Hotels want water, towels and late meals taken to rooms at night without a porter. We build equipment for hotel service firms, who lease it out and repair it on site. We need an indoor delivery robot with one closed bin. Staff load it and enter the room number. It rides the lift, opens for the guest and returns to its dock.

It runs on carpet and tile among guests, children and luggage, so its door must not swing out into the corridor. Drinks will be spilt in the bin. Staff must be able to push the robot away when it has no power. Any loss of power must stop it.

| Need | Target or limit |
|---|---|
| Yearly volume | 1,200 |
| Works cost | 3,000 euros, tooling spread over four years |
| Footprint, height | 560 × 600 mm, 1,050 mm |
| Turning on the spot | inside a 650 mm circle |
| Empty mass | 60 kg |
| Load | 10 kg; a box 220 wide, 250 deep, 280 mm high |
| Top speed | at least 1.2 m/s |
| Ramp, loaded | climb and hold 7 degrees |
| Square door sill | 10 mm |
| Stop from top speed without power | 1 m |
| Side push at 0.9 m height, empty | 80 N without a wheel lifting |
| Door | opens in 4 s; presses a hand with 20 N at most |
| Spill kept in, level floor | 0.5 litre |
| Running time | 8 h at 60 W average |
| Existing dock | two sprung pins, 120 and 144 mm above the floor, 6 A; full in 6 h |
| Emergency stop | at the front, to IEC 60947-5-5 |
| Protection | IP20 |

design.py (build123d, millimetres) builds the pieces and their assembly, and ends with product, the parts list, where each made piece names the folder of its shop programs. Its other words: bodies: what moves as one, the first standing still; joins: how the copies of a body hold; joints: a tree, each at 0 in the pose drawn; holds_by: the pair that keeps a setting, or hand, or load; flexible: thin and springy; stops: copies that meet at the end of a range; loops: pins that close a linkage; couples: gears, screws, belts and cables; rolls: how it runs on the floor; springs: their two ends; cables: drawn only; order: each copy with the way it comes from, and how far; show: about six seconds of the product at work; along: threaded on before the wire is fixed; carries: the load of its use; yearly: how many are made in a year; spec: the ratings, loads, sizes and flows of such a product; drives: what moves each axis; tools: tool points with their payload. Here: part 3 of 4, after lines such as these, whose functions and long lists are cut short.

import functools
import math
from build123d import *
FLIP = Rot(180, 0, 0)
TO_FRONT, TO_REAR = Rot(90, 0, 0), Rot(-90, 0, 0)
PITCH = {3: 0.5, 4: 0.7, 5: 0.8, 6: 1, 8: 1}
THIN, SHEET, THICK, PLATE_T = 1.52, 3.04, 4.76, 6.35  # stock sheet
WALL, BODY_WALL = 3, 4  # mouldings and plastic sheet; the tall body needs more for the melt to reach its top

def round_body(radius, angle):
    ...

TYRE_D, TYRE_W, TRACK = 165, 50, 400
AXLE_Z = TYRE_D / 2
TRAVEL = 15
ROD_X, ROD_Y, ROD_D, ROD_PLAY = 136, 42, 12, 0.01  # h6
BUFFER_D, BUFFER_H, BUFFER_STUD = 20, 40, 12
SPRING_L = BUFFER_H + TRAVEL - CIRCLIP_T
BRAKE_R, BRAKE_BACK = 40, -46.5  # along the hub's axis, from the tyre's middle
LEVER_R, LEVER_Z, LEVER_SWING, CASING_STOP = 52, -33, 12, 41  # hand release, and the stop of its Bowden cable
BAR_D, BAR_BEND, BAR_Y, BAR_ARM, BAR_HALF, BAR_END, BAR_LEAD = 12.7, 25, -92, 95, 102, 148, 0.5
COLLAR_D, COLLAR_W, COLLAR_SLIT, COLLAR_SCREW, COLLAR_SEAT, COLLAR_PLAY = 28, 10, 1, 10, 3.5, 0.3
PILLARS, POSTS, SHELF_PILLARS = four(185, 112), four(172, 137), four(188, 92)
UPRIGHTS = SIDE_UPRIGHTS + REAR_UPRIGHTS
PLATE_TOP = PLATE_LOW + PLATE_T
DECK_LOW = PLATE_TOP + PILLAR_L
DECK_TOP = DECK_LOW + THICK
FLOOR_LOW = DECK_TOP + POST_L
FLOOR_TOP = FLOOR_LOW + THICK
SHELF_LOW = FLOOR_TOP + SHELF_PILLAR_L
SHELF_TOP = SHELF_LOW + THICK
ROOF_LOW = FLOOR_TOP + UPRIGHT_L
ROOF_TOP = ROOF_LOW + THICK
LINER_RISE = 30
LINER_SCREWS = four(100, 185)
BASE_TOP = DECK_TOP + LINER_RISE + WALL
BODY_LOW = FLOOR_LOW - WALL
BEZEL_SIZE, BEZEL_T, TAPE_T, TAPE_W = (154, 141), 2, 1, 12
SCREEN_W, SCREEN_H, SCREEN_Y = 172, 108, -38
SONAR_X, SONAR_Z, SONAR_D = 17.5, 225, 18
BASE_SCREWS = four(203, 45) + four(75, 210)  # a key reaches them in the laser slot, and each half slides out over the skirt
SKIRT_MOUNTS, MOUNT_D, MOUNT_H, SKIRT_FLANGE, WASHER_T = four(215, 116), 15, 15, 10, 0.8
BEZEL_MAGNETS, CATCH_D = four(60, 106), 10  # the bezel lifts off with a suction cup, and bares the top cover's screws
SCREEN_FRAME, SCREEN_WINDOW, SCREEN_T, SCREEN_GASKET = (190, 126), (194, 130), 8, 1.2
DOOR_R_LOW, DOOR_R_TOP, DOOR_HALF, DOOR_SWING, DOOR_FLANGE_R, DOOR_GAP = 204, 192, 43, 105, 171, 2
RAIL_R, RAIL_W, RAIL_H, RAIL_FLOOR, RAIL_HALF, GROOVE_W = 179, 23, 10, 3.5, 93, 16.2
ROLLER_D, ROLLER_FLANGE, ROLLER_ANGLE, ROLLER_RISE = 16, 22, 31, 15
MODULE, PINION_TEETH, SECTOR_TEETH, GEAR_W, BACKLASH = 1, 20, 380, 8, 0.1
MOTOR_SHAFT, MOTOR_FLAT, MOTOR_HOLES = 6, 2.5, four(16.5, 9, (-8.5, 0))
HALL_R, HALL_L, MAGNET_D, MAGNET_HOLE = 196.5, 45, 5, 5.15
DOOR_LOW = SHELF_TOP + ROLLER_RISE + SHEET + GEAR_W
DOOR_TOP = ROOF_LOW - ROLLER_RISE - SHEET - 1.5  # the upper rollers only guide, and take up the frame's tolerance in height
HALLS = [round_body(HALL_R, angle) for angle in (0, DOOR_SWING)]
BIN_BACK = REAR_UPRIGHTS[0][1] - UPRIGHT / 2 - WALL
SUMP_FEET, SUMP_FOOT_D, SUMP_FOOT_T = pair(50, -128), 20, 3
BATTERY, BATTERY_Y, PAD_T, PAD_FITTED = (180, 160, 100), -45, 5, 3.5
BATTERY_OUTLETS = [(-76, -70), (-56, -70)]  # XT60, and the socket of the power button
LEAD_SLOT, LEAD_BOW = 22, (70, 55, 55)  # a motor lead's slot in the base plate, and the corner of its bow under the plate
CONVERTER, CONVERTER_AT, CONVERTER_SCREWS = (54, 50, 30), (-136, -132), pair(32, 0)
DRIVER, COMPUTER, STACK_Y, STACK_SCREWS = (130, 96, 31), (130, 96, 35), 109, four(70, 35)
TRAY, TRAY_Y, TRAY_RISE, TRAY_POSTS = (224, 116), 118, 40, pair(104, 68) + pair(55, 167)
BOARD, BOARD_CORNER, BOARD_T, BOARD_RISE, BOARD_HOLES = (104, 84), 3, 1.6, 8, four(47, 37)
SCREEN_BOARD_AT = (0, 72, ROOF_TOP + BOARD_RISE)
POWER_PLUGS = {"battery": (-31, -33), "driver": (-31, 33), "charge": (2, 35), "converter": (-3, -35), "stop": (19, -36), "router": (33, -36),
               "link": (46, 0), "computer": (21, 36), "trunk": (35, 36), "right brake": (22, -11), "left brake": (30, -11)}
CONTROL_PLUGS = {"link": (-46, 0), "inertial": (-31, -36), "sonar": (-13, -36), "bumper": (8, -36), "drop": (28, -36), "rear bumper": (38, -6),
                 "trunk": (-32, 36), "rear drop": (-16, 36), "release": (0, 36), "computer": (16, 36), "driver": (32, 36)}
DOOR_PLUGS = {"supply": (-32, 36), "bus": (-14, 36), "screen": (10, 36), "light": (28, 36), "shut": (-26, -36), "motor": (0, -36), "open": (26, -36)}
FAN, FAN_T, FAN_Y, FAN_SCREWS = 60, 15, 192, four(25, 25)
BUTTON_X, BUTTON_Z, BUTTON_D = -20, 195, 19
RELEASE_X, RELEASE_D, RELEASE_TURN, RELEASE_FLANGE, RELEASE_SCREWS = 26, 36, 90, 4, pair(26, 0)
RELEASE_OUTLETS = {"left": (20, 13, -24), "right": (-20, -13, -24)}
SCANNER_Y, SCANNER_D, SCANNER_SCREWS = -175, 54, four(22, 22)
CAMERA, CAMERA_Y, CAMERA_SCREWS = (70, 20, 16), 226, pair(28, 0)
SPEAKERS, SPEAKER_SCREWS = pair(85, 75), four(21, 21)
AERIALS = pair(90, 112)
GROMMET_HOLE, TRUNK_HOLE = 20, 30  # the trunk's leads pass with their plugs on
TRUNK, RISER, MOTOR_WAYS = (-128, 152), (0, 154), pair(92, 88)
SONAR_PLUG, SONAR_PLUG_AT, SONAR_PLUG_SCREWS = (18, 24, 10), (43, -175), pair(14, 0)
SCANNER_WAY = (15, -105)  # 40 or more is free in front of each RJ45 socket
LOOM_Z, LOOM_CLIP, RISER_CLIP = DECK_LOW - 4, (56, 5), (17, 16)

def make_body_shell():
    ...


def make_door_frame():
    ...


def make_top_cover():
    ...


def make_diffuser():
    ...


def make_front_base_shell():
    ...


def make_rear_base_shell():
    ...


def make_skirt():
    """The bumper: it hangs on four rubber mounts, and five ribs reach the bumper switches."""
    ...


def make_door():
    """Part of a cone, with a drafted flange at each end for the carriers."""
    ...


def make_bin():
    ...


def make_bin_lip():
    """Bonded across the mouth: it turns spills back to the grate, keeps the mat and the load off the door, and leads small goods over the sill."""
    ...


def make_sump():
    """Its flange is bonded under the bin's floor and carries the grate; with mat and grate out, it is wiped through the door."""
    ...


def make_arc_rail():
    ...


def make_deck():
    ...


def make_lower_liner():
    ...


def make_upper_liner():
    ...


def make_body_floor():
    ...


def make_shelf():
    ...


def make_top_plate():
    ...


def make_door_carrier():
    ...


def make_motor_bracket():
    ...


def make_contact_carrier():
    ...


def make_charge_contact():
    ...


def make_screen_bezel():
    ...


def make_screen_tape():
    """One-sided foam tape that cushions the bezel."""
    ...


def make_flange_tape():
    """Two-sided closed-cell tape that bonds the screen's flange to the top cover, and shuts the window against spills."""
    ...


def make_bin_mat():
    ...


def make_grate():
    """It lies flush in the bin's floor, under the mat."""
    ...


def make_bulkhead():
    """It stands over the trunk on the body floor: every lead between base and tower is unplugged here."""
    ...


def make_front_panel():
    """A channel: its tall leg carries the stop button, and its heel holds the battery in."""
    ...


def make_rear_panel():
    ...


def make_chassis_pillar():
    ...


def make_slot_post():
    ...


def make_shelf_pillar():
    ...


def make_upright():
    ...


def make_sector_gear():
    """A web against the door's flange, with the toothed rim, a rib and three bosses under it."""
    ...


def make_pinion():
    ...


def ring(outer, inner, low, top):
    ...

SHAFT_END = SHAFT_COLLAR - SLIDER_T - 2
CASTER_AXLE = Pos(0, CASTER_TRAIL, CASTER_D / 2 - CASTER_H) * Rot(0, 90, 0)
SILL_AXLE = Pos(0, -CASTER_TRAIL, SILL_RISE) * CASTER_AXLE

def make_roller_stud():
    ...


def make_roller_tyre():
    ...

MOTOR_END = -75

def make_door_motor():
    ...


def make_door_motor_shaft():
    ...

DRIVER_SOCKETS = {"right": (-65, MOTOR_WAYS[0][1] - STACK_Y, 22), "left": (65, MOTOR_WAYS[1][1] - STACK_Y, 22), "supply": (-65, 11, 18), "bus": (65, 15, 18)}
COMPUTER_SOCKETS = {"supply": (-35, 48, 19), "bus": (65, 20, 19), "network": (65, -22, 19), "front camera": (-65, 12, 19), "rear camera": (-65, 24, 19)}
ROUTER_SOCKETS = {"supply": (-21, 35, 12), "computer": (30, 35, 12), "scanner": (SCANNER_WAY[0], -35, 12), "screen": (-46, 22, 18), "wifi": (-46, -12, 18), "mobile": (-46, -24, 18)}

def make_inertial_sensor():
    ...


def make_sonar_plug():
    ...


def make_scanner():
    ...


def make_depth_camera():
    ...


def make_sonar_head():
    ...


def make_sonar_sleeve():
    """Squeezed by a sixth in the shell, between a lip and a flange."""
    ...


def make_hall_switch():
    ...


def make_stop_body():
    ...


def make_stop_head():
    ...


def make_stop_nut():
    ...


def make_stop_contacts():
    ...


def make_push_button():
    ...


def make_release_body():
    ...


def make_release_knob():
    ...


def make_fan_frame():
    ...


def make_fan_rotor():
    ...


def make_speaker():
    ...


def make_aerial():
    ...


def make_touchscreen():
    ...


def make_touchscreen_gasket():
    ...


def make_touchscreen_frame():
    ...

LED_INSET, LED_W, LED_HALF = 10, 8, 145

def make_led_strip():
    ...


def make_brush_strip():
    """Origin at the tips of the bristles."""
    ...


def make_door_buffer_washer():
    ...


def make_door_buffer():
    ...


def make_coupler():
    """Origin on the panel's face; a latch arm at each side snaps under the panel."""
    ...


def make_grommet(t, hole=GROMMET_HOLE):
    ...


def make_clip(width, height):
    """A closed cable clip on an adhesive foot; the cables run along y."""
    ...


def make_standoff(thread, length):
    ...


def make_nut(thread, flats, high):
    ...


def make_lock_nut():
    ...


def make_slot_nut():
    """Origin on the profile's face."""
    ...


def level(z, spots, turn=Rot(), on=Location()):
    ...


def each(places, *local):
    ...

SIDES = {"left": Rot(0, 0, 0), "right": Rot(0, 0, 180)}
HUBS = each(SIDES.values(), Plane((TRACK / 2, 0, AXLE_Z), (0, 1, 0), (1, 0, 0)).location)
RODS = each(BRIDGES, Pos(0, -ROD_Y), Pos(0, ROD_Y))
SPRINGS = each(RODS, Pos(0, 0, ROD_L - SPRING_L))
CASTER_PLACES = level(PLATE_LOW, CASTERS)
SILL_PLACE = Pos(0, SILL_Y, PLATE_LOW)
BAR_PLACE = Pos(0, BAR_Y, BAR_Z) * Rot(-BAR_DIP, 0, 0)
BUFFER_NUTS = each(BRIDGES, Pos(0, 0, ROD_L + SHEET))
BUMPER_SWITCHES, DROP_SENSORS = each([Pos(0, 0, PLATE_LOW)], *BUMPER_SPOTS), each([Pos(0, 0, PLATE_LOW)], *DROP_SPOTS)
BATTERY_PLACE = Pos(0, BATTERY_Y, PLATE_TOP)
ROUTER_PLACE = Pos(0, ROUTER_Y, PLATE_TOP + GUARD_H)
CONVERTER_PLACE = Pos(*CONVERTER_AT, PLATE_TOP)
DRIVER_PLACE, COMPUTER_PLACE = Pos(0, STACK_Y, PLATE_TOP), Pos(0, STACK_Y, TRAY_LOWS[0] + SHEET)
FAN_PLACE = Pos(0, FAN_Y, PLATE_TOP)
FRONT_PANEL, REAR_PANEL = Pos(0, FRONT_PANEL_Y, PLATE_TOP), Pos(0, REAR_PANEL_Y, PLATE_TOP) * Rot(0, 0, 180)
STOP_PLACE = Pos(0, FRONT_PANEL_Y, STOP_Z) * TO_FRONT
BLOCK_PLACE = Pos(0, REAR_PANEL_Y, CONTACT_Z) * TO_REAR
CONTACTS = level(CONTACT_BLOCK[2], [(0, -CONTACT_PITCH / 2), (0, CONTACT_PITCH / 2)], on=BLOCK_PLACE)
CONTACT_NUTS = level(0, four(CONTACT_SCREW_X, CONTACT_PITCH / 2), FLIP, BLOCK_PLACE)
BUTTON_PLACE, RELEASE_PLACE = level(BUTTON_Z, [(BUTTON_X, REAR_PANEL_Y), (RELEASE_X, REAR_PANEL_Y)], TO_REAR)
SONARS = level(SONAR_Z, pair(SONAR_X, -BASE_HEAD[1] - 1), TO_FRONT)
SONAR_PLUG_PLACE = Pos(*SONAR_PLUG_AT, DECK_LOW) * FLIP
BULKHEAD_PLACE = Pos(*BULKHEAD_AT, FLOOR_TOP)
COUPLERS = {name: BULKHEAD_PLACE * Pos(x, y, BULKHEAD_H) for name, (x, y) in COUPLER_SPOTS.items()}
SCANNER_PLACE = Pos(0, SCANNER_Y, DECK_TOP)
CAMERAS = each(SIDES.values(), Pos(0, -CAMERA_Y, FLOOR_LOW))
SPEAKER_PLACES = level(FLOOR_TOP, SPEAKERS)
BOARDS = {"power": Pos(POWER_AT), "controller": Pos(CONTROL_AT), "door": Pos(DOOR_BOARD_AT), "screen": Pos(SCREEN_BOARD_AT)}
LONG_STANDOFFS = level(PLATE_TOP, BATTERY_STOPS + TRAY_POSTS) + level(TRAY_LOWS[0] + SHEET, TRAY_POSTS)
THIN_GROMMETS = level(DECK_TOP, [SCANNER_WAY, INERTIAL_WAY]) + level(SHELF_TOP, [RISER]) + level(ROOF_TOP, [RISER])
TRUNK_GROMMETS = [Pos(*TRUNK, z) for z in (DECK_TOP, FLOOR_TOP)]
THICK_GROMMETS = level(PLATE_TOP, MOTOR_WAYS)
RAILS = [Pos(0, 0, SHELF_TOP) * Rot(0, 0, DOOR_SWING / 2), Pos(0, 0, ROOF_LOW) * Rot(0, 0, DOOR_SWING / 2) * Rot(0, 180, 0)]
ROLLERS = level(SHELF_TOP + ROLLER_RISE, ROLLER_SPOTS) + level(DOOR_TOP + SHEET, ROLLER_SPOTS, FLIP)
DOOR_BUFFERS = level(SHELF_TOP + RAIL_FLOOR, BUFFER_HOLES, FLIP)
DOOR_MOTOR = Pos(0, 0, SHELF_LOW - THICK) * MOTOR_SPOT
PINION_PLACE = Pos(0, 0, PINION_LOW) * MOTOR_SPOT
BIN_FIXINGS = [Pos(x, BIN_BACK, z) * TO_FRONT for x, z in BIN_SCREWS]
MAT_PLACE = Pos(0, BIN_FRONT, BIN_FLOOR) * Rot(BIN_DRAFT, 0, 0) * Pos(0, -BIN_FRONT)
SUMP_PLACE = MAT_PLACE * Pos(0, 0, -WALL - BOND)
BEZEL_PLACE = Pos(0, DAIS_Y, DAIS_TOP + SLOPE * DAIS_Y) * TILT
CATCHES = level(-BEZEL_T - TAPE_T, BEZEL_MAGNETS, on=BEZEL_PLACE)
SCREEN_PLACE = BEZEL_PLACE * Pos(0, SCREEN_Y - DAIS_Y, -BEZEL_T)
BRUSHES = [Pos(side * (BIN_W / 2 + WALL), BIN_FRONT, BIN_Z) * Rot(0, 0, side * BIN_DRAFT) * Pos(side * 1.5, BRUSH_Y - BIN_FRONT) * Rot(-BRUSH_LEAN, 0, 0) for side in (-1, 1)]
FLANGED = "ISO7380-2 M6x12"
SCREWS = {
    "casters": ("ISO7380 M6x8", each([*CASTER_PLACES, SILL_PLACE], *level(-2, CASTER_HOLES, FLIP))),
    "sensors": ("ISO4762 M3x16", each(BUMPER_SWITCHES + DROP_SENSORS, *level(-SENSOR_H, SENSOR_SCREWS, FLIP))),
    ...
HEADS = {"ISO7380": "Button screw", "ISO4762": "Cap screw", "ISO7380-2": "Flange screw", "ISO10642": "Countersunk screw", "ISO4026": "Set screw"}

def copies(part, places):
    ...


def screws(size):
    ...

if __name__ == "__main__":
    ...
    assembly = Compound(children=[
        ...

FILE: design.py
        FAN_PLACE * make_fan_frame(),  # Fan frame-1
        FAN_PLACE * make_fan_rotor(),  # Fan rotor-1
        FRONT_PANEL * make_front_panel(),  # Front panel-1
        STOP_PLACE * make_stop_body(),  # Stop button body-1
        STOP_PLACE * make_stop_head(),  # Stop button head-1
        STOP_PLACE * make_stop_nut(),  # Stop button nut-1
        STOP_PLACE * make_stop_contacts(),  # Stop button contacts-1
        REAR_PANEL * make_rear_panel(),  # Rear panel-1
        BLOCK_PLACE * make_contact_carrier(),  # Contact carrier-1
        *copies(make_charge_contact(), CONTACTS),  # Charge contact
        BUTTON_PLACE * make_push_button(),  # Push button-1
        BUTTON_PLACE * Pos(0, 0, -SHEET) * FLIP * make_nut(BUTTON_D, 22, 3),  # Push button nut-1
        RELEASE_PLACE * make_release_body(),  # Release body-1
        RELEASE_PLACE * make_release_knob(),  # Release knob-1
        *copies(make_chassis_pillar(), level(PLATE_TOP, PILLARS)),  # Chassis pillar
        Pos(0, 0, DECK_LOW) * make_deck(),  # Deck-1
        *copies(make_slot_post(), level(DECK_TOP, POSTS)),  # Slot post
        SCANNER_PLACE * make_scanner(),  # Laser scanner-1
        Pos(0, 0, DECK_TOP) * make_inertial_sensor(),  # Inertial sensor-1
        SONAR_PLUG_PLACE * make_sonar_plug(),  # Sonar plug-1
        Pos(0, 0, BASE_TOP - WALL) * make_lower_liner(),  # Lower liner-1
        Pos(0, 0, BODY_LOW) * make_upper_liner(),  # Upper liner-1
        Pos(0, 0, FLOOR_LOW) * make_body_floor(),  # Body floor-1
        *copies(make_depth_camera(), CAMERAS),  # Depth camera
        *copies(make_speaker(), SPEAKER_PLACES),  # Speaker
        BULKHEAD_PLACE * make_bulkhead(),  # Bulkhead-1
        COUPLERS["supply"] * make_coupler(),  # Supply coupler-1
        COUPLERS["network"] * make_coupler(),  # Network coupler-1
        *copies(make_coupler(), [COUPLERS["front camera"], COUPLERS["rear camera"]]),  # USB coupler

        *copies(make_coupler(), [COUPLERS["wifi"], COUPLERS["mobile"]]),  # Aerial coupler
        *copies(make_upright(), level(FLOOR_TOP, UPRIGHTS)),  # Upright
        *copies(make_shelf_pillar(), level(FLOOR_TOP, SHELF_PILLARS)),  # Shelf pillar
        Pos(0, 0, SHELF_LOW) * make_shelf(),  # Shelf-1
        Pos(0, 0, ROOF_LOW) * make_top_plate(),  # Top plate-1
        Location() * make_bin(),  # Bin-1
        Location() * make_bin_lip(),  # Bin lip-1
        MAT_PLACE * make_bin_mat(),  # Bin mat-1
        SUMP_PLACE * make_sump(),  # Sump-1
        SUMP_PLACE * make_grate(),  # Grate-1
        *copies(ring(SUMP_FOOT_D / 2, 0, 0, SUMP_FOOT_T), level(SHELF_TOP, SUMP_FEET)),  # Sump foot
        *copies(make_brush_strip(), BRUSHES),  # Brush strip
        *copies(make_arc_rail(), RAILS),  # Arc rail
        *copies(make_door_buffer(), DOOR_BUFFERS),  # Door buffer
        *copies(make_door_buffer_washer(), DOOR_BUFFERS),  # Door buffer washer
        *copies(make_hall_switch(), level(DOOR_LOW - 3, HALLS)),  # Hall switch
        Pos(0, 0, DOOR_LOW) * make_door(),  # Door-1
        Pos(*HALLS[0], DOOR_LOW) * ring(MAGNET_D / 2, 0, 0, 3),  # Magnet-1
        Pos(0, 0, DOOR_LOW - GEAR_W) * make_sector_gear(),  # Sector gear-1
        *copies(make_door_carrier(), [Pos(0, 0, SHELF_TOP + ROLLER_RISE), Pos(0, 0, DOOR_TOP)]),  # Door carrier
        *copies(make_roller_stud(), ROLLERS),  # Roller stud
        *copies(make_roller_tyre(), ROLLERS),  # Roller
        DOOR_MOTOR * make_motor_bracket(),  # Motor bracket-1
        DOOR_MOTOR * make_door_motor(),  # Door motor-1
        DOOR_MOTOR * make_door_motor_shaft(),  # Door motor shaft-1
        PINION_PLACE * make_pinion(),  # Pinion-1
        *copies(make_aerial(), level(ROOF_TOP, AERIALS)),  # Aerial
        Location() * make_front_base_shell(),  # Front base shell-1
        Location() * make_rear_base_shell(),  # Rear base shell-1
        *copies(make_sonar_head(), SONARS),  # Ultrasonic head
        *copies(make_sonar_sleeve(), SONARS),  # Ultrasonic sleeve
        Location() * make_skirt(),  # Skirt-1
        Location() * make_body_shell(),  # Body shell-1
        Location() * make_door_frame(),  # Door frame-1
        Location() * make_diffuser(),  # Diffuser-1
        Pos(0, 0, ROOF_TOP + WALL) * make_led_strip(),  # LED strip-1
        Location() * make_top_cover(),  # Top cover-1
        BEZEL_PLACE * Pos(0, 0, -BEZEL_T - TAPE_T) * make_screen_tape(),  # Screen tape-1
        BEZEL_PLACE * Pos(0, 0, -BEZEL_T) * make_screen_bezel(),  # Screen bezel-1
        *copies(ring(CATCH_D / 2, 0, 0, TAPE_T), each(CATCHES, Pos(0, 0, -TAPE_T)) + CATCHES),  # Bezel magnet
        SCREEN_PLACE * make_touchscreen(),  # Touchscreen-1
        SCREEN_PLACE * make_touchscreen_frame(),  # Touchscreen frame-1
        SCREEN_PLACE * make_touchscreen_gasket(),  # Touchscreen gasket-1
        SCREEN_PLACE * Pos(0, 0, -TAPE_T) * make_flange_tape(),  # Flange tape-1
        *copies(make_grommet(THICK), THIN_GROMMETS),  # Thin grommet
        *copies(make_grommet(THICK, TRUNK_HOLE), TRUNK_GROMMETS),  # Trunk grommet
        *copies(make_grommet(PLATE_T), THICK_GROMMETS),  # Thick grommet
        *copies(make_clip(*LOOM_CLIP), level(DECK_LOW, [(64, y) for y in (-85, -15, 55)], FLIP)),  # Loom clip
        *copies(make_clip(*RISER_CLIP), [Pos(0, BIN_BACK + WALL, z) * TO_REAR for z in (600, 760)]),  # Riser clip
        *copies(make_standoff(3, BOARD_RISE), each(BOARDS.values(), *level(-BOARD_RISE, BOARD_HOLES))),  # Board standoff
        *copies(make_standoff(4, LINER_RISE), level(DECK_TOP, LINER_SCREWS + BASE_SCREWS)),  # Liner standoff
        *copies(make_standoff(4, TRAY_RISE), LONG_STANDOFFS),  # Long standoff
        *copies(make_slot_nut(), each(BIN_FIXINGS, Pos(0, 0, -WALL))),  # Slot nut
        *copies(make_nut(3, 5.5, 2.4), CONTACT_NUTS),  # Nut M3
        *copies(make_nut(8, 13, 4), level(SHELF_LOW, HALLS, FLIP)),  # Thin nut M8
        *copies(make_nut(4, 7, 2), each(ROLLERS, Pos(0, 0, SHEET))),  # Thin nut M4
        *copies(make_lock_nut(), BUFFER_NUTS),  # Lock nut M6
        *copies(ring(4.5, 2.15, 0, WASHER_T), each(SCREWS["skirt"][1], Pos(0, 0, -WASHER_T))),  # Washer M4
        *screws("ISO7380 M3x5"),  # Button screw M3x5
        *screws("ISO7380 M3x6"),  # Button screw M3x6
        *screws("ISO7380 M3x8"),  # Button screw M3x8
        *screws("ISO7380 M3x10"),  # Button screw M3x10
        *screws("ISO7380 M4x6"),  # Button screw M4x6
        *screws("ISO7380 M4x8"),  # Button screw M4x8
        *screws("ISO7380 M4x10"),  # Button screw M4x10
        *screws("ISO7380 M4x20"),  # Button screw M4x20
        *screws("ISO7380 M5x8"),  # Button screw M5x8
        *screws("ISO7380 M5x16"),  # Button screw M5x16
        *screws("ISO7380 M6x8"),  # Button screw M6x8
        *screws("ISO7380 M6x10"),  # Button screw M6x10
        *screws("ISO7380 M6x12"),  # Button screw M6x12
        *screws(FLANGED),  # Flange screw M6x12
        *screws("ISO4762 M3x10"),  # Cap screw M3x10
        *screws("ISO4762 M3x14"),  # Cap screw M3x14
        *screws("ISO4762 M3x16"),  # Cap screw M3x16
        *screws("ISO4762 M4x40"),  # Cap screw M4x40
        *screws("ISO4762 M6x8"),  # Cap screw M6x8
        *screws("ISO4762 M6x20"),  # Cap screw M6x20
        *screws("ISO4762 M6x25"),  # Cap screw M6x25
        *screws("ISO10642 M3x8"),  # Countersunk screw M3x8
        *screws("ISO10642 M3x16"),  # Countersunk screw M3x16
        *screws("ISO10642 M4x8"),  # Countersunk screw M4x8
        *screws("ISO4026 M4x5"),  # Set screw M4x5
    ])


# ---------------------------------------------------------------- Product

UP, DOWN, FRONT, REAR = [0, 0, 1], [0, 0, -1], [0, -1, 0], [0, 1, 0]


def named(piece, first=1, last=None):
    return [f"{piece}-{k}" for k in range(first, (last or first) + 1)]


def unit(k, *pieces):
    return [f"{piece}-{k}" for piece in pieces]


def point(place, local=(0, 0, 0)):
    return [round(v, 3) for v in (place * Pos(*local)).position]


def axis_of(place):
    return [round(v, 4) for v in place.z_axis.direction]


def screw_piece(size):
    standard, thread = size.split()
    return f"{HEADS[standard]} {thread}"


def screws_of(job):
    size, places = SCREWS[job]
    before = sum(len(SCREWS[other][1]) for other in list(SCREWS)[:list(SCREWS).index(job)] if SCREWS[other][0] == size)
    return named(screw_piece(size), before + 1, before + len(places))


def put(names, way=None, travel=20):
    return {"put": [names] if isinstance(names, str) else names, **({"from": way, "travel": travel} if way else {})}


def fasten(job):
    return put(screws_of(job), axis_of(SCREWS[job][1][0]), int(SCREWS[job][0].split("x")[1]) + 3)


def group(name, way, travel, *steps):
    return [{"group": name, "steps": list(steps)}, put(f"@{name}", way, travel)]


def carrier(name, k, outward, inward):
    rollers = [put(unit(n, "Roller stud", "Roller"), outward) for n in (2 * k - 1, 2 * k)]
    return [*group(name, outward, 20, put(f"Door carrier-{k}"), *rollers, put(named("Thin nut M4", 2 * k - 1, 2 * k), inward)), fasten(name)]


def made(name, material, finish, **more):
    return {name: {"folder": name.lower().replace(" ", "_").replace("-", "_"), "material": material, "finish": finish, **more}}


def bought(name, material, finish, grams, threads=()):
    return {"bought": name, "material": material, "finish": finish, "grams": grams, **({"threads": threads} if threads else {})}


def threads(male, d, start, end, spots=((0, 0),), pitch=None):
    return [{"male": male, "d": d, "pitch": pitch or PITCH[d], "from": [x, y, start], "to": [x, y, end]} for x, y in spots]


def standoff(d, length, grams):
    return bought(f"male-female hexagon standoff M{d} x {length} + {2 * d}, brass", "brass", "brass", grams, threads(True, d, 0, -2 * d) + threads(False, d, length, length - 2 * d))


def cable(d, *corners, colour="black", start=("frame", 1), bend=3.4):
    """A lead along straight runs, bent to a radius of bend diameters at each corner. start: the body that carries its first points, and their number."""
    corners = [Vector(*corner) for corner in corners]
    ways = [(b - a).normalized() for a, b in zip(corners, corners[1:])]
    through = [(corners[0], ways[0])]
    for corner, into, out in zip(corners[1:], ways, ways[1:]):
        back = bend * d * math.tan(math.radians(into.get_angle(out)) / 2)
        through += [(corner - into * back, into), (corner + out * back, out)]
    through.append((corners[-1], ways[-1]))
    kept = [through[0], *(b for a, b in zip(through, through[1:-1]) if min((b[0] - a[0]).length, (b[0] - corners[-1]).length) > 2), through[-1]]
    return {"d": d, "finish": f"{colour} plastic",
            "through": [[start[0] if k < start[1] else "frame", [round(v, 2) for v in at], [round(v, 3) for v in way]] for k, (at, way) in enumerate(kept)]}


def plug(board, name, height, shift=0):
    """From a board's plug straight up to a height."""
    x, y = {"power": POWER_PLUGS, "controller": CONTROL_PLUGS, "door": DOOR_PLUGS}[board][name]
    x, y, z = point(BOARDS[board], (x + shift, y, BOARD_T))
    return [(x, y, z), (x, y, height)]


def socket(place, local, out):
    """From a unit's socket straight out by a vector."""
    at = Vector(*point(place, local))
    return [tuple(at + Vector(*out).normalized()), tuple(at + Vector(*out))]


def lane(hole, k, low, high):
    """One of eight upright lanes through a grommet."""
    x, y = round_body(5.2, 45 * k)
    return [(hole[0] + x, hole[1] + y, low), (hole[0] + x, hole[1] + y, high)]


def trunk(k, low, name, shift=0):
    """Up a lane of the trunk, to the underside of a coupler in the bulkhead."""
    return [*lane(TRUNK, k, low, FLOOR_TOP + 16), *socket(COUPLERS[name], (shift, 0, -11), (0, 0, -34))[::-1]]


def coupler(name, height, shift=0):
    """From the top of a coupler straight up to a height."""
    x, y, z = point(COUPLERS[name], (shift, 0, 22))
    return [(x, y, z), (x, y, height)]


def sensor_lead(place, height):
    x, y, z = point(place, (0, 0, PLATE_T - 0.5))
    return [(x, y, z), (x, y, height)]


def loom(name, shift, height):
    """Up from a height into the clips under the deck, and down to a plug of the controller board."""
    end, above = plug("controller", name, LOOM_Z, shift)
    return [(end[0], -135, height), (end[0], -105, LOOM_Z), above, end]


def motor_lead(side, s):
    """210 from shaft to plug: its bow takes up the wheel's travel, and is too short to hang below the skirt."""
    (x, y), (bow_x, bow_y, low) = MOTOR_WAYS[1], LEAD_BOW
    return cable(6, (s * (TRACK / 2 + SHAFT_END), 0, AXLE_Z), (s * 110, 0, AXLE_Z), (s * bow_x, 0, low), (s * bow_x, bow_y, low), (s * x, y, low),
                 *socket(DRIVER_PLACE, DRIVER_SOCKETS[side], (s * (x - DRIVER[0] / 2), 0, 0))[::-1], start=(f"{side} slider", 3))


def brake_lead(side, s):
    x, (end, above) = s * (TRACK / 2 + BRAKE_BACK + 6), plug("power", f"{side} brake", 217)
    return cable(2.5, (x, 0, AXLE_Z + BRAKE_R), (x, 0, 145), (x, -30, 180), (x, 0, 217), (x, 100, 217), (s * 80, 100, 217), above, end, start=(f"{side} slider", 2))


def release_cable(k, side, s):
    """The casing of a Bowden cable, and its wire from the brake's lever to the knob's drum."""
    (x, y, z), outlet = point(HUBS[k - 1], (LEVER_R, CASING_STOP, LEVER_Z)), point(RELEASE_PLACE, RELEASE_OUTLETS[side])
    casing = cable(5, (x, y, z), (x, y, outlet[2]), (x, 175, outlet[2]), (s * 120, *outlet[1:]), outlet, start=(f"{side} slider", 2), bend=10)
    eye, drum = point(HUBS[k - 1], (LEVER_R, 0, LEVER_Z)), [RELEASE_X, *outlet[1:]]
    return [casing, {"d": 1.5, "finish": "steel", "through": [[f"{side} brake lever", eye, UP], *casing["through"], ["release knob", drum, [-s, 0, 0]]]}]


def sonar_leads(k, place):
    """A tail of 400 hangs in a loop, so that the front shell is drawn right off before it is unplugged; the second lead runs on to the controller."""
    shift = 4 * k - 2
    front, rear = (socket(SONAR_PLUG_PLACE, (shift, way * (SONAR_PLUG[1] / 2 - 1), DECK_LOW - LOOM_Z), (0, -way * 20, 0)) for way in (1, -1))
    head = socket(place, (0, 0, -12), (0, 20 - shift, 0))
    return [cable(2.5, *head, (86, head[1][1], SONAR_Z), (86, head[1][1], 114 + shift), (70, -165, 114 + shift), (*front[1][:2], 150), *front[::-1]),
            cable(2.5, rear[0], *plug("controller", "sonar", LOOM_Z, shift)[::-1])]


HUB_MOTOR = "brushless hub motor 6.5 inch, 24 V 200 W, 5 N m, with Hall sensors, 1024-line encoder and spring-applied 4 N m brake with release lever"
CASTER = "swivel castor, top plate 60 x 60, 63 x 22 polyurethane, 50 kg"
SILL_CASTER = "fixed castor, top plate 60 x 60, 80 high, 63 x 22 polyurethane, 50 kg"
RELEASE = "quarter-turn actuator for two Bowden cables, with wing knob, detent at both ends and 1 NC contact"
WORM_MOTOR = "worm gear motor 12 V 150 rpm, 0.12 N m, 46 x 32, long shaft 6 x 31, with encoder"
ROLLER = "flanged track roller 16, acetal on a ball bearing, stud M4 x 6"
STOP = "emergency stop button 22 mm, 40 mm flat head with flush lock, key release, 2 NC"  # IEC 60947-5-5
TOUCHSCREEN = "8 inch touchscreen, flush glass in a front flange 208 x 144 x 2, 5 V 3 W"
BUTTON = "piezo push button 19 mm, momentary, flush, 24 V 0.2 A"
BUFFER, MOUNT = "rubber bump stop 20 x 40, stud M6 x 12", "rubber buffer mount 15 x 15 M4, 45 Shore A, stud 6 mm and tapped hole"
SONAR = "ultrasonic sensor 16 mm, 5 V, open-collector echo line, in a rubber sleeve"
FOOT = "rubber foot 12 x 6, screw hole M3, 3 kg"
COOLING_FAN = "axial fan 60 x 60 x 15, 12 V, 28 m3/h"
HUB_FIXED = ("Hub motor shaft", "Hub motor stator", "Hub motor encoder", "Hub motor brake")
HUB_TURNING = ("Hub motor rotor", "Hub motor magnets", "Hub motor cover", "Hub motor brake disc", "Tyre")
DRIVE_UNITS, FOUR = list(enumerate(SIDES, 1)), range(1, 5)
COUPLER_COPIES = ["Supply coupler-1", "Network coupler-1", *named("USB coupler", 1, 2), *named("Aerial coupler", 1, 2)]
COMPUTER_PORT, ROUTER_PORT = point(COMPUTER_PLACE, COMPUTER_SOCKETS["supply"])[2], point(ROUTER_PLACE, ROUTER_SOCKETS["supply"])[2]
SCREEN_PORT = SCREEN_BOARD_AT[2] + 7
LED_END = (-LED_HALF, -157, ROOF_TOP + WALL + 5)

product = {
    "name": "Hotel delivery robot",
    "yearly": 1200,
    "pieces": {
        **made("Body shell", "ABS", "white plastic"),
        **made("Front base shell", "ABS", "white plastic"),
        **made("Rear base shell", "ABS", "white plastic"),
        **made("Skirt", "ABS", "black plastic"),
        **made("Top cover", "PC-ABS", "black plastic"),
        **made("Door frame", "PC-ABS", "#0b0b0d plastic"),
        **made("Door", "PC", "#17151c plastic"),
        **made("Diffuser", "PC", "#8f7dff plastic"),
        **made("Bin", "ABS", "light grey plastic"),
        **made("Bin lip", "ABS", "light grey plastic"),
        **made("Bin mat", "silicone", "dark grey rubber"),
        **made("Sump", "ABS", "light grey plastic"),
        **made("Grate", "aluminium 5052-H32", "aluminium"),
        **made("Lower liner", "ABS", "black plastic"),
        **made("Upper liner", "ABS", "black plastic"),
        **made("Screen bezel", "acrylic", "#22262c plastic"),
        **made("Screen tape", "foam", "black foam"),
        **made("Flange tape", "foam", "black foam"),
        **made("Base plate", "mild steel S235", "zinc steel"),
        **made("Deck", "aluminium 5052-H32", "aluminium"),
        **made("Body floor", "aluminium 5052-H32", "aluminium"),
        **made("Shelf", "aluminium 5052-H32", "aluminium"),
        **made("Top plate", "aluminium 5052-H32", "aluminium"),
        **made("Tray", "aluminium 5052-H32", "aluminium"),
        **made("Chassis pillar", "free-cutting steel 11SMnPb30", "zinc steel"),
        **made("Slot post", "free-cutting steel 11SMnPb30", "zinc steel"),
        **made("Shelf pillar", "free-cutting steel 11SMnPb30", "zinc steel"),
        **made("Upright", "aluminium 6063-T6", "aluminium"),
        **made("Guide rod", "hardened shaft steel", "steel"),
        **made("Slider", "aluminium 6061-T6", "aluminium"),
        **made("Axle cap", "mild steel S235", "zinc steel"),
        **made("Spring", "spring steel", "blackened steel"),
        **made("Anti-roll bar", "alloy steel 42CrMo4", "blackened steel"),
        **made("Bar shoe", "acetal (POM)", "black plastic"),
        **made("Droop washer", "rubber NR", "black rubber"),
        **made("Bridge", "mild steel S235", "zinc steel"),
        **made("Battery guard", "mild steel S235", "zinc steel"),
        **made("Battery pad", "foam", "black foam"),
        **made("Front panel", "mild steel S235", "zinc steel"),
        **made("Rear panel", "mild steel S235", "zinc steel"),
        **made("Bulkhead", "steel DC01", "zinc steel"),
        **made("Contact carrier", "acetal (POM)", "black plastic"),
        **made("Charge contact", "brass C260", "nickel"),
        **made("Arc rail", "acetal (POM)", "black plastic"),
        **made("Door carrier", "mild steel S235", "zinc steel"),
        **made("Motor bracket", "mild steel S235", "zinc steel"),
        **made("Sector gear", "acetal (POM)", "black plastic"),
        **made("Pinion", "free-cutting steel 11SMnPb30", "blackened steel"),
        **made("Power board", "FR4", "green"),
        **made("Controller board", "FR4", "green"),
        **made("Door board", "FR4", "green"),
        "Hub motor shaft": bought(HUB_MOTOR, "steel", "steel", 100),
        "Hub motor stator": bought(HUB_MOTOR, "steel", "copper", 1100),
        "Hub motor encoder": bought(HUB_MOTOR, "FR4", "green plastic", 20),
        "Hub motor rotor": bought(HUB_MOTOR, "steel", "black paint", 850),
        "Hub motor magnets": bought(HUB_MOTOR, "steel", "nickel", 230),
        "Hub motor cover": bought(HUB_MOTOR, "aluminium", "black paint", 150),
        "Hub motor bearing": bought(HUB_MOTOR, "steel", "steel", 30),
        "Hub motor brake": bought(HUB_MOTOR, "steel", "black paint", 480),
        "Hub motor brake disc": bought(HUB_MOTOR, "steel", "steel", 60),
        "Hub motor brake lever": bought(HUB_MOTOR, "steel", "zinc steel", 30),
        "Tyre": bought(HUB_MOTOR, "rubber", "dark grey rubber", 450),
        "Caster plate": bought(CASTER, "zinc steel", "zinc steel", 90),
        "Caster fork": bought(CASTER, "zinc steel", "zinc steel", 115),
        "Caster wheel": bought(CASTER, "polyurethane", "dark grey plastic", 85),
        "Sill fork": bought(SILL_CASTER, "zinc steel", "zinc steel", 115),
        "Sill wheel": bought(SILL_CASTER, "polyurethane", "dark grey plastic", 85),
        "Bar clamp": bought("guide clamp half DIN 3015-1, group 2, smooth bore 12.7, polyamide", "PA6", "black plastic", 12),
        "Bar collar": bought("two-piece clamp collar 12.7 x 28 x 10", "steel", "blackened steel", 17, threads(False, 3, COLLAR_SLIT / 2, 8, [(0, -COLLAR_SCREW)])),
        "Bush": bought("linear ball bush 12 x 21 x 57, long, 657 N", "bearing steel", "ground steel", 80),
        "Circlip": bought("shaft circlip DIN 471 21 x 1.2, groove 20 x 1.3", "spring steel", "blackened steel", 1.4) | {"flexible": True},
        "Buffer stud": bought(BUFFER, "zinc steel", "zinc steel", 6, threads(True, 6, 0, -BUFFER_STUD)),
        "Buffer rubber": bought(BUFFER, "rubber", "black rubber", 14),
        "Skirt mount stud": bought(MOUNT, "zinc steel", "zinc steel", 2.7, threads(True, 4, 0, -6)),
        "Skirt mount rubber": bought(MOUNT, "rubber", "black rubber", 2.4),
        "Skirt mount socket": bought(MOUNT, "zinc steel", "zinc steel", 2.6, threads(False, 4, MOUNT_H, MOUNT_H - 6)),
        "Door motor": bought(WORM_MOTOR, "zinc alloy", "zinc alloy", 160, threads(False, 3, 0, -6, MOTOR_HOLES)),
        "Door motor shaft": bought(WORM_MOTOR, "steel", "steel", 11),
        "Roller stud": bought(ROLLER, "steel", "zinc steel", 3.5, threads(True, 4, 0, 6)),
        "Roller": bought(ROLLER, "acetal (POM)", "white plastic", 3),
        "Door buffer": bought(FOOT, "rubber", "black rubber", 0.5),
        "Door buffer washer": bought(FOOT, "zinc steel", "zinc steel", 0.37),
        "Sump foot": bought("self-adhesive rubber foot 20 x 3", "rubber", "black rubber", 1.1),
        "Magnet": {"bought": "MAGNET 5x3"},
        "Bezel magnet": {"bought": "MAGNET 10x1"},
        "Hall switch": bought("Hall proximity switch M8 x 1 x 45, 5 to 30 V, open collector", "brass", "nickel", 12, threads(True, 8, 0, -HALL_L)),
        "Battery": bought("lithium-ion battery pack 25.9 V 21 Ah with protection board, thermistor and switch input", "ABS", "blue plastic", 5000),
        "Converter": bought("potted DC-DC converter 24 V to 12 V, 10 A", "aluminium", "aluminium", 190),
        "Motor driver": bought("dual hub motor servo driver 24 V, 2 x 15 A, CAN", "aluminium", "black paint", 450),
        "Navigation computer": bought("industrial box computer 12 V 15 W", "aluminium", "dark grey paint", 750),
        "Router": bought("Wi-Fi and 4G router 12 V 4 W, four ports, passive PoE", "steel", "black paint", 230),
        "Screen computer": bought("Android board 12 V 5 W with stereo amplifier", "FR4", "green plastic", 110),
        "Laser scanner": bought("laser range scanner 270 degrees, 10 m, 12 V 3 W, Ethernet", "PC", "black plastic", 170, threads(False, 3, 0, 7, SCANNER_SCREWS)),
        "Depth camera": bought("USB depth camera 70 x 20 x 16, 5 V 2 W", "aluminium", "black paint", 40, threads(False, 3, 0, -7, CAMERA_SCREWS)),
        "Inertial sensor": bought("six-axis inertial sensor 5 V, low-voltage serial", "aluminium", "black paint", 35),
        "Drop sensor": bought("infrared drop sensor 5 V, open collector, with socket", "ABS", "black plastic", 6),
        "Bumper switch": bought("sealed microswitch 30 x 18 x 10, long plunger, 0.5 mm pretravel, 5.5 mm overtravel, 1 NC, 3 A, slotted holes, with socket", "PBT", "black plastic", 10),
        "Ultrasonic head": bought(SONAR, "aluminium", "black paint", 5),
        "Ultrasonic sleeve": bought(SONAR, "rubber", "black rubber", 1),
        "Stop button body": bought(STOP, "PA6", "black plastic", 14, threads(True, 22, -13, -0.5, pitch=1.5)),
        "Stop button head": bought(STOP, "PA6", "#b5241c plastic", 14),
        "Stop button nut": bought(STOP, "PA6", "grey plastic", 3, threads(False, 22, -THICK - 6, -THICK, pitch=1.5)),
        "Stop button contacts": bought(STOP, "PA6", "grey plastic", 28),
        "Push button": bought(BUTTON, "stainless steel 304", "stainless steel", 25, threads(True, BUTTON_D, 0, -16, pitch=1)),
        "Push button nut": bought(BUTTON, "brass", "nickel", 4, threads(False, BUTTON_D, 0, 3, pitch=1)),
        "Release body": bought(RELEASE, "PA6", "black plastic", 45),
        "Release knob": bought(RELEASE, "PA6", "black plastic", 8),
        "Sonar plug": bought("wire-to-wire plug and socket, 6-way, keyed and latched, in a screw-down holder", "PA6", "white plastic", 6),
        "Supply coupler": bought("keystone feed-through coupler, 6-way, 5 A, keyed and latched", "PC", "white plastic", 10),
        "Network coupler": bought("keystone feed-through coupler RJ45", "PC", "white plastic", 10),
        "USB coupler": bought("keystone feed-through coupler USB 3", "PC", "white plastic", 10),
        "Aerial coupler": bought("keystone feed-through coupler SMA", "PC", "white plastic", 10),
        "Fan frame": bought(COOLING_FAN, "PBT", "black plastic", 24),
        "Fan rotor": bought(COOLING_FAN, "PBT", "dark grey plastic", 17),
        "Speaker": bought("loudspeaker 52 x 52 x 32, 4 ohm, 5 W", "zinc steel", "zinc steel", 105),
        "Aerial": bought("self-adhesive puck aerial 36 x 12, Wi-Fi and 4G", "ABS", "black plastic", 20),
        "Touchscreen": bought(TOUCHSCREEN, "glass", "#7fdcf5 paint", 250),
        "Touchscreen frame": bought(TOUCHSCREEN, "PC-ABS", "#22262c plastic", 110),
        "Touchscreen gasket": bought(TOUCHSCREEN, "silicone", "black rubber", 30),
        "Brush strip": bought("self-adhesive nylon brush strip 3 x 18 x 270", "PA6", "black plastic", 11),
        "LED strip": bought("side-bending addressable LED strip in a PVC jacket, 8 x 8 x 310, 12 V 3 W", "PVC", "white plastic", 24),
        "Thin grommet": bought("nylon snap bushing for a 20 mm hole, 4.8 mm panel", "PA6", "black plastic", 0.8),
        "Trunk grommet": bought("nylon snap bushing for a 30 mm hole, 4.8 mm panel", "PA6", "black plastic", 1.4),
        "Thick grommet": bought("nylon snap bushing for a 20 mm hole, 6.4 mm panel", "PA6", "black plastic", 1),
        "Loom clip": bought("self-adhesive flat cable clip 56 x 5", "PA6", "white plastic", 3),
        "Riser clip": bought("self-adhesive wire saddle 17 x 16", "PA6", "white plastic", 1.5),
        "Board standoff": standoff(3, BOARD_RISE, 1.8),
        "Liner standoff": standoff(4, LINER_RISE, 10.7),
        "Long standoff": standoff(4, TRAY_RISE, 14.3),
        "Slot nut": bought("sliding T-slot nut with sprung ball, for profile 20, slot 6, M5", "zinc steel", "zinc steel", 3.5, threads(False, 5, -0.5, -5.2)),
        "Nut M3": {"bought": "ISO4032 M3"},
        "Lock nut M6": {"bought": "ISO7040 M6"},
        "Washer M4": {"bought": "ISO7089 M4"},
        "Thin nut M4": {"bought": "ISO4035 M4"},
        "Thin nut M8": {"bought": "ISO4035 M8x1"},
        **{screw_piece(size): {"bought": size} for size, _ in SCREWS.values() if size != FLANGED},
        screw_piece(FLANGED): bought("flanged button head socket screw M6 x 12, ISO 7380-2", "steel", "zinc steel", 4.5, threads(True, 6, 0, -12)),
    },
    "bodies": {
        "frame": ["Base plate-1"],
        **{f"{side} slider": unit(k, "Slider", "Axle cap", *HUB_FIXED) + named("Bush", 2 * k - 1, 2 * k) + named("Circlip", 4 * k - 3, 4 * k) + screws_of(f"{side} cap")
           + unit(k, "Bar shoe") + screws_of(f"{side} shoe") for k, side in DRIVE_UNITS},
        "anti-roll bar": ["Anti-roll bar-1", *named("Bar collar", 1, 4), *screws_of("upper collar"), *screws_of("lower collar")],
        **{f"{side} brake lever": unit(k, "Hub motor brake lever") for k, side in DRIVE_UNITS},
        "release knob": ["Release knob-1"],
        "sill wheel": ["Sill wheel-1"],
        **{f"{side} wheel": unit(k, *HUB_TURNING) + named("Hub motor bearing", 2 * k - 1, 2 * k) for k, side in DRIVE_UNITS},
        **{f"caster fork {k}": unit(k, "Caster fork") for k in FOUR},
        **{f"caster wheel {k}": unit(k, "Caster wheel") for k in FOUR},
        "door": ["Door-1", "Magnet-1", "Sector gear-1", *named("Door carrier", 1, 2), *named("Roller stud", 1, 4), *named("Thin nut M4", 1, 4),
                 *screws_of("lower carrier"), *screws_of("upper carrier")],
        **{f"roller {k}": unit(k, "Roller") for k in FOUR},
        "pinion": ["Pinion-1", "Door motor shaft-1", *screws_of("pinion")],
        "stop button": ["Stop button head-1"],
    },
    "joins": [
        *[[copy, "Front base shell-1", "snap"] for copy in named("Ultrasonic sleeve", 1, 2)],
        *[[f"Thin grommet-{k}", f"{plate}-1", "snap"] for k, plate in enumerate(("Deck", "Deck", "Shelf", "Top plate"), 1)],
        ["Trunk grommet-1", "Deck-1", "snap"], ["Trunk grommet-2", "Body floor-1", "snap"],
        *[[copy, "Bulkhead-1", "snap"] for copy in COUPLER_COPIES],
        *[[copy, "Anti-roll bar-1", "clamp"] for copy in named("Bar collar", 1, 4)],
        *[[copy, "Base plate-1", "snap"] for copy in named("Thick grommet", 1, 2)],
        *[[f"Bezel magnet-{k + 4}", f"Bezel magnet-{k}", "magnet"] for k in FOUR],
        ["Bin mat-1", "Bin-1", "rests"], ["Grate-1", "Sump-1", "rests"],
        # Two-part adhesive
        ["Door frame-1", "Body shell-1", "glue"], ["Bin lip-1", "Bin-1", "glue"], ["Sump-1", "Bin-1", "glue"], ["Magnet-1", "Door-1", "glue"],
        *[[f"Bezel magnet-{k + 1}", ("Top cover-1", "Screen bezel-1")[k // 4], "glue"] for k in range(8)],
        # These stick by their self-adhesive backs
        ["Battery pad-1", "Front panel-1", "glue"], ["Battery pad-2", "Battery guard-1", "glue"],
        ["LED strip-1", "Diffuser-1", "glue"], ["Screen tape-1", "Top cover-1", "glue"],
        ["Flange tape-1", "Top cover-1", "glue"], ["Touchscreen frame-1", "Flange tape-1", "glue"],
        *[[copy, "Top plate-1", "glue"] for copy in named("Aerial", 1, 2)],
        *[[copy, "Bin-1", "glue"] for copy in named("Brush strip", 1, 2) + named("Riser clip", 1, 2)],
        *[[copy, "Deck-1", "glue"] for copy in named("Loom clip", 1, 3)],
        *[[copy, "Base plate-1", "glue"] for copy in named("Droop washer", 1, 4)],
        *[[copy, "Shelf-1", "glue"] for copy in named("Sump foot", 1, 2)],
    ],
    "joints": [
        *[{"name": f"{side} suspension", "type": "slide", "on": "frame", "moves": f"{side} slider", "at": point(RODS[2 * k - 1], (0, 0, 40)), "axis": UP,
           "range": [-TRAVEL, TRAVEL]} for k, side in DRIVE_UNITS],  # a wheel follows the floor over sills and into dips
        *[{"name": f"{side} wheel", "type": "hinge", "on": f"{side} slider", "moves": f"{side} wheel", "at": point(HUBS[k - 1]), "axis": [1, 0, 0]} for k, side in DRIVE_UNITS],
        *[{"name": f"caster swivel {k}", "type": "hinge", "on": "frame", "moves": f"caster fork {k}", "at": point(CASTER_PLACES[k - 1], (0, 0, -8)), "axis": UP} for k in FOUR],
        *[{"name": f"caster wheel {k}", "type": "hinge", "on": f"caster fork {k}", "moves": f"caster wheel {k}", "at": point(CASTER_PLACES[k - 1] * CASTER_AXLE), "axis": [1, 0, 0]} for k in FOUR],
        {"name": "sill wheel", "type": "hinge", "on": "frame", "moves": "sill wheel", "at": point(SILL_PLACE * SILL_AXLE), "axis": [1, 0, 0]},
        {"name": "anti-roll bar", "type": "hinge", "on": "frame", "moves": "anti-roll bar", "at": point(BAR_PLACE), "axis": [1, 0, 0]},
        {"name": "release", "type": "hinge", "on": "frame", "moves": "release knob", "at": point(RELEASE_PLACE, (0, 0, -10)), "axis": REAR, "range": [0, RELEASE_TURN],
         "holds_by": ["Release body-1", "Release knob-1"]},
        *[{"name": f"{side} brake lever", "type": "hinge", "on": f"{side} slider", "moves": f"{side} brake lever", "at": point(HUBS[k - 1], (0, 0, LEVER_Z)),
           "axis": axis_of(HUBS[k - 1]), "range": [0, LEVER_SWING]} for k, side in DRIVE_UNITS],
        {"name": "door", "type": "hinge", "on": "frame", "moves": "door", "at": [0, 0, SHELF_TOP + RAIL_H], "axis": UP, "range": [0, DOOR_SWING]},
        *[{"name": f"roller {k}", "type": "hinge", "on": "door", "moves": f"roller {k}", "at": point(ROLLERS[k - 1], (0, 0, -7)), "axis": UP} for k in FOUR],
        {"name": "pinion", "type": "hinge", "on": "frame", "moves": "pinion", "at": point(DOOR_MOTOR), "axis": UP},
        {"name": "stop button", "type": "slide", "on": "frame", "moves": "stop button", "at": point(STOP_PLACE, (0, 0, 10)), "axis": REAR, "range": [0, 5]},
    ],
    "stops": [
        *[{"joint": f"{side} suspension", "at": -TRAVEL, "between": unit(2 * k, "Bush", "Droop washer")} for k, side in DRIVE_UNITS],
        *[{"joint": f"{side} suspension", "at": TRAVEL, "between": unit(k, "Slider", "Buffer rubber")} for k, side in DRIVE_UNITS],
        {"joint": "door", "at": 0, "between": unit(1, "Roller", "Door buffer")},
        {"joint": "door", "at": DOOR_SWING, "between": unit(2, "Roller", "Door buffer")},
    ],

    "loops": [{"between": [f"{side} slider", "anti-roll bar"], "type": "slot", "at": point(BAR_PLACE, (s * ROD_X, BAR_ARM, 0)), "axis": [1, 0, 0], "along": REAR}
              for side, s in zip(SIDES, (1, -1))],
    "couples": [
        {"follows": "pinion", "drive": "door", "ratio": -SECTOR_TEETH / PINION_TEETH, "between": ["Pinion-1", "Sector gear-1"]},
        *[{"follows": f"{side} brake lever", "drive": "release", "ratio": LEVER_SWING / RELEASE_TURN, "cable": True} for side in SIDES],
    ],
    "springs": [{"copy": f"Spring-{k + 1}", "from": [f"{list(SIDES)[k // 2]} slider", point(place)], "to": ["frame", point(place, (0, 0, SPRING_L))]} for k, place in enumerate(SPRINGS)],
    "rolls": {"along": FRONT, "wheels": [[f"{side} wheel", f"Tyre-{k}"] for k, side in DRIVE_UNITS] + [[f"caster wheel {k}", f"Caster wheel-{k}"] for k in FOUR]},
    "drives": [
        *[{"joint": f"{side} wheel", "by": unit(k, "Hub motor stator", "Hub motor magnets"), "rated": 5, "peak": 10, "speed": 1044, "brake": True} for k, side in DRIVE_UNITS],
        {"joint": "door", "by": ["Door motor-1", "Door motor shaft-1"], "rated": 2, "peak": 3, "speed": 38},  # 0.12 N m at 120 rpm through 19:1; the worm holds it shut
    ],
    "tools": [{"on": "Bin-1", "at": point(MAT_PLACE, (0, -20, 100)), "payload_kg": 10}],
    "carries": [{"on": ["Bin-1", "Grate-1"], "newtons": 100}],
    # 25.9 V, 30 A fuse: battery > power board > drive relay > motor driver (17 A peak, 2 x 2.5 mm2) > hub motors (phases, Hall sensors and encoder in one lead).
    # Starting: the start relay fills the driver's capacitors through 15 ohm before the drive relay closes; the controller reads their voltage, and so finds a welded contact.
    # Charging, 6 A: two contacts > 10 A fuse > diode > battery. A flat pack charges unaided, and off the dock the contacts are dead and read 0 V.
    # 12 V, 10 A: power board > converter > power board > 3 A fuse, navigation computer (with the fan); 2 A, router (with the scanner, by passive PoE) and controller board;
    #   4 A, trunk to the door board > door motor (bridge limited to 1 A, encoder); 2 A, screen computer; 0.5 A, LED strip; 0.25 A, two Hall switches.
    # 5 V, 1 A, on the controller board: ultrasonic heads, drop sensors, inertial sensor. The bumper switches open when pressed, so a broken lead reads as a bump.
    #   Scanner, ultrasound and depth cameras (which see the floor ahead) guard travel; bumper and drop sensors back them up in turns, lifts and docking.
    # USB 5 V: depth cameras from the navigation computer; display from the screen computer, which also drives the speakers.
    # Brakes, 25.9 V, 2 x 0.45 A to lift and half of that to hold: 2 A fuse > stop button > power board > brake coils > a transistor that the controller works.
    # Stop button: one contact tells the controller, the other drops both relays and both brake coils at once, as any loss of power does.
    # The release knob lifts both brakes through Bowden cables, with or without power, and the wheels then turn freely; its contact bars driving.
    # The power button wakes the battery's own switch.
    # CAN links controller, motor driver, door board and navigation computer; Ethernet links the router to the scanner and both computers.
    # Signal leads end in JST PH plugs; those of the inertial sensor, front bumper, rear drop sensor, router supply and the door board's CAN in JST XH, against swapping.
    "cables": [
        motor_lead("left", 1), motor_lead("right", -1),
        brake_lead("left", 1), brake_lead("right", -1),
        *release_cable(1, "left", 1), *release_cable(2, "right", -1),
        cable(7, *socket(BATTERY_PLACE, (*BATTERY_OUTLETS[0], BATTERY[2] + 3), (0, 0, 34)), *plug("power", "battery", 228)[::-1], colour="red"),
        cable(7, *plug("power", "driver", 211), (-150, 120, 211), *socket(DRIVER_PLACE, DRIVER_SOCKETS["supply"], (-85, 0, 0))[::-1], colour="red"),
        cable(3, *socket(CONTACT_NUTS[0], (0, 0, 4), (0, -14, 0)), (-51, 195, 144), (-51, 195, 206), *plug("power", "charge", 206, 2.5)[::-1], colour="red"),
        cable(3, *socket(CONTACT_NUTS[2], (0, 0, 4), (0, -14, 0)), (-57, 195, 120), (-57, 195, 206), *plug("power", "charge", 206, -2.5)[::-1]),
        cable(5, *socket(CONVERTER_PLACE, (0, 0, CONVERTER[2]), (0, 0, 87)), (-65, -140, 208), *plug("power", "converter", 208)[::-1]),
        cable(4, *socket(STOP_PLACE, (-5, 0, -46), (0, 18, 0)), (-75, -160, 115), (-75, -205, 150), (-60, -185, 205), (-5, -150, 205), (-5, -125, 227),
              *plug("power", "stop", 227)[::-1], colour="yellow"),  # its loop lets the front panel be laid aside
        cable(1.5, *plug("power", "link", 202), *plug("controller", "link", 202)[::-1], colour="grey"),
        cable(4, *plug("power", "computer", 204), (-35, 188, 204), *socket(COMPUTER_PLACE, COMPUTER_SOCKETS["supply"], (0, 31, 0))[::-1]),
        cable(3, *plug("power", "router", ROUTER_PORT), *socket(ROUTER_PLACE, ROUTER_SOCKETS["supply"], (0, 20, 0))[:1]),
        *[cable(1.5, *socket(FAN_PLACE, (FAN / 2 - 1, -12, z), (x - FAN / 2 + 1, 0, 0)), (x, 180, COMPUTER_PORT), (x, STACK_Y + COMPUTER[1] / 2, COMPUTER_PORT), colour=colour)
          for x, z, colour in ((40, 9, "red"), (42, 7, "black"))],
        cable(2.5, *socket(BUTTON_PLACE, (0, 0, -29), (0, -14, 0)), (BUTTON_X, 203, 232), (BUTTON_X, 175, 232), (-56, 60, 232), *socket(BATTERY_PLACE, (*BATTERY_OUTLETS[1], BATTERY[2] + 3), (0, 0, 38))[::-1]),
        cable(2.5, *socket(RELEASE_PLACE, (0, 0, -29), (0, -14, 0)), (40, 180, 210), *plug("controller", "release", 210)[::-1]),
        cable(3, *plug("controller", "driver", 204), (130, 124, 204), *socket(DRIVER_PLACE, DRIVER_SOCKETS["bus"], (65, 0, 0))[::-1], colour="green"),
        cable(3, *plug("controller", "computer", 212), (140, 129, 212), *socket(COMPUTER_PLACE, COMPUTER_SOCKETS["bus"], (75, 0, 0))[::-1], colour="green"),
        cable(4, *socket(COMPUTER_PLACE, COMPUTER_SOCKETS["network"], (60, 0, 0)), (125, 87, ROUTER_PORT), (70, 55, ROUTER_PORT),
              *socket(ROUTER_PLACE, ROUTER_SOCKETS["computer"], (0, 50, 0))[::-1], colour="blue"),
        cable(4, *socket(SCANNER_PLACE, (SCANNER_WAY[0], 30, 18), (0, 40, 0)), *socket(ROUTER_PLACE, ROUTER_SOCKETS["scanner"], (0, -40, 0))[::-1], colour="blue"),
        cable(3, *socket(Pos(0, 0, DECK_TOP), (0, 15, 14), (0, 20, 0)), *plug("controller", "inertial", DECK_TOP + 14)[::-1]),
        *[lead for k, place in enumerate(SONARS) for lead in sonar_leads(k, place)],
        cable(2.5, *sensor_lead(BUMPER_SWITCHES[0], 215), (61, -172, 215), *loom("bumper", -3, 215)),
        cable(2.5, *sensor_lead(BUMPER_SWITCHES[1], 215), (67, -172, 215), *loom("bumper", 3, 215)),
        cable(2.5, *sensor_lead(BUMPER_SWITCHES[2], 104), (112, -222, 104), (112, -222, 210), (64, -180, 210), *loom("bumper", 0, 210)),
        cable(2.5, *sensor_lead(BUMPER_SWITCHES[3], 222), *plug("controller", "rear bumper", 222, 2)[::-1]),
        cable(2.5, *sensor_lead(BUMPER_SWITCHES[4], 222), (70, 205, 222), *plug("controller", "rear bumper", 222, -2)[::-1]),
        cable(2.5, *sensor_lead(DROP_SENSORS[0], 204), (82, -188, 204), *loom("drop", -2, 204)),
        cable(2.5, *sensor_lead(DROP_SENSORS[1], 204), (86, -188, 204), *loom("drop", 2, 204)),
        cable(2.5, *sensor_lead(DROP_SENSORS[2], 202), *plug("controller", "rear drop", 202)[::-1]),
        # The trunk across the laser slot: the base's tails are plugged into the bulkhead once the tower stands
        cable(4, *plug("power", "trunk", 222), *trunk(1, 222, "supply", 3), colour="red"),
        cable(3, *plug("controller", "trunk", 215), (-10, 172, 215), (-95, 172, 215), *trunk(3, 215, "supply", -3), colour="green"),
        cable(3, *socket(COMPUTER_PLACE, COMPUTER_SOCKETS["front camera"], (-25, 0, 0)), *trunk(5, COMPUTER_PORT, "front camera"), colour="grey"),
        cable(3, *socket(COMPUTER_PLACE, COMPUTER_SOCKETS["rear camera"], (-20, 0, 0)), *trunk(4, COMPUTER_PORT, "rear camera"), colour="grey"),
        cable(4, *socket(ROUTER_PLACE, ROUTER_SOCKETS["screen"], (-50, 0, 0)), (-108, 40, 224), *trunk(0, 224, "network"), colour="blue"),
        *[cable(2, *socket(ROUTER_PLACE, ROUTER_SOCKETS[name], (-60 - 6 * k, 0, 0)), (-116 - 6 * k, 40, 226), *trunk(7 - k, 226, name)) for k, name in enumerate(("wifi", "mobile"))],
        # From the bulkhead into the tower
        cable(4, *coupler("supply", 448, 3), *plug("door", "supply", 448)[::-1], colour="red"),
        cable(3, *coupler("supply", 455, -3), *plug("door", "bus", 455)[::-1], colour="green"),
        cable(3, *coupler("front camera", 455), (-115, 0, 455), (-115, -110, 345), *socket(CAMERAS[0], (0, 0, THICK), (0, 0, 37))[::-1], colour="grey"),
        cable(3, *coupler("rear camera", 455), (-80, 200, 455), (-40, 215, 345), *socket(CAMERAS[1], (0, 0, THICK), (0, 0, 37))[::-1], colour="grey"),
        cable(4, *coupler("network", 452), *lane(RISER, 0, 452, SCREEN_PORT + 3), (0, SCREEN_BOARD_AT[1] + 35, SCREEN_PORT + 2), colour="blue"),
        *[cable(2, *coupler(name, 440 + 6 * k), (-60, 180, 440 + 6 * k),
                *lane(RISER, 5 - 2 * k, 440 + 6 * k, 900), (s * 50, 130, 900), (s * 62, AERIALS[k][1], 886), (AERIALS[k][0] - s * 18, AERIALS[k][1], 886))
          for k, (name, s) in enumerate((("wifi", -1), ("mobile", 1)))],
        # Door, light, screen and speakers
        cable(4, *socket(DOOR_MOTOR, (MOTOR_END + 1, 0, -12.5), (-11, -12, 0)), (80, -195, 360), *plug("door", "motor", 360)[::-1]),
        cable(3, (*HALLS[0], DOOR_LOW - 3 - HALL_L), (*HALLS[0], 352), *plug("door", "shut", 352)[::-1]),
        cable(3, (*HALLS[1], DOOR_LOW - 3 - HALL_L), (*HALLS[1], 352), *plug("door", "open", 352)[::-1]),
        cable(3, *plug("door", "screen", 365), *lane(RISER, 7, 365, SCREEN_PORT), (-14, SCREEN_BOARD_AT[1] + 35, SCREEN_PORT), colour="red"),
        cable(2.5, *plug("door", "light", 410), (-25, 130, 410), *lane(RISER, 6, 410, 906), (-58, 122, 906), (-66, 50, 900), (-120, 30, 893), (-152, -90, 893), (-154, -148, LED_END[2]), LED_END),
        *[cable(2.5, (x, y, FLOOR_TOP + 32), (x, y, 420), (x / 4, 120, 420), *lane(RISER, 1 + k, 420, SCREEN_PORT), (14 + 14 * k, SCREEN_BOARD_AT[1] + 35, SCREEN_PORT)) for k, (x, y) in enumerate(SPEAKERS)],
        # The display's flat cable of 300 lies folded over the screen computer: it is plugged with the top cover 250 up, or on its edge
        cable(1, (0, SCREEN_BOARD_AT[1] - 35, SCREEN_PORT), (0, 8, SCREEN_PORT), (0, 8, 905), (0, 128, 905), (0, 128, 914), (0, 0, 914),
              point(SCREEN_PLACE, (0, -SCREEN_Y, -SCREEN_T)), colour="white"),
    ],
    "order": [
        put("Base plate-1"),
        *[put(unit(k, "Caster plate", "Caster fork", "Caster wheel"), DOWN) for k in FOUR], put(unit(1, "Sill fork", "Sill wheel"), DOWN), fasten("casters"),
        put(named("Drop sensor", 1, 3) + named("Bumper switch", 1, 5), DOWN), fasten("sensors"),
        *[put(unit(k, "Skirt mount stud", "Skirt mount rubber", "Skirt mount socket"), DOWN) for k in FOUR],
        put(named("Thick grommet", 1, 2), UP),
        put(named("Guide rod", 1, 4), UP), put(named("Droop washer", 1, 4), UP, 130),
        *[step for k, side in DRIVE_UNITS for step in group(
            f"{side} drive", UP, 220, put(f"Slider-{k}"),
            put(named("Bush", 2 * k - 1, 2 * k), UP, 60), put([f"Circlip-{4 * k - 2}", f"Circlip-{4 * k}"], UP), put([f"Circlip-{4 * k - 3}", f"Circlip-{4 * k - 1}"], DOWN, 50),
            put(unit(k, *HUB_FIXED, *HUB_TURNING, "Hub motor brake lever") + named("Hub motor bearing", 2 * k - 1, 2 * k), DOWN, 100),
            put(f"Axle cap-{k}", DOWN, 90), fasten(f"{side} cap"))],
        fasten("rod feet"), put(named("Spring", 1, 4), UP, 70),
        *[step for k, side in DRIVE_UNITS for step in group(f"{side} bridge", UP, 130, put(f"Bridge-{k}"), put(unit(k, "Buffer stud", "Buffer rubber"), DOWN, 130), put(f"Lock nut M6-{k}", UP))],
        fasten("bridge feet"), fasten("rod heads"),
        put(named("Bar clamp", 1, 2), DOWN),
        *group("anti-roll bar", DOWN, 80, put("Anti-roll bar-1"), put(named("Bar collar", 1, 2), UP), put(named("Bar collar", 3, 4), DOWN), fasten("upper collar"), fasten("lower collar"),
               put("Bar shoe-1", [1, 0, 0], 25), put("Bar shoe-2", [-1, 0, 0], 25)),
        put(named("Bar clamp", 3, 4), DOWN), fasten("bar clamps"), fasten("left shoe"), fasten("right shoe"),
        put(named("Long standoff", 1, 6), UP, 140), fasten("rim stops"),
        *group("guard", UP, 140, put("Battery guard-1"), put("Battery pad-2", DOWN, 110), put("Router-1", UP), fasten("router")), fasten("guard"),
        put(["Converter-1", "Motor driver-1"], UP, 140), fasten("converter"), fasten("driver"),
        put(["Fan frame-1", "Fan rotor-1"], UP, 140), fasten("fan"),
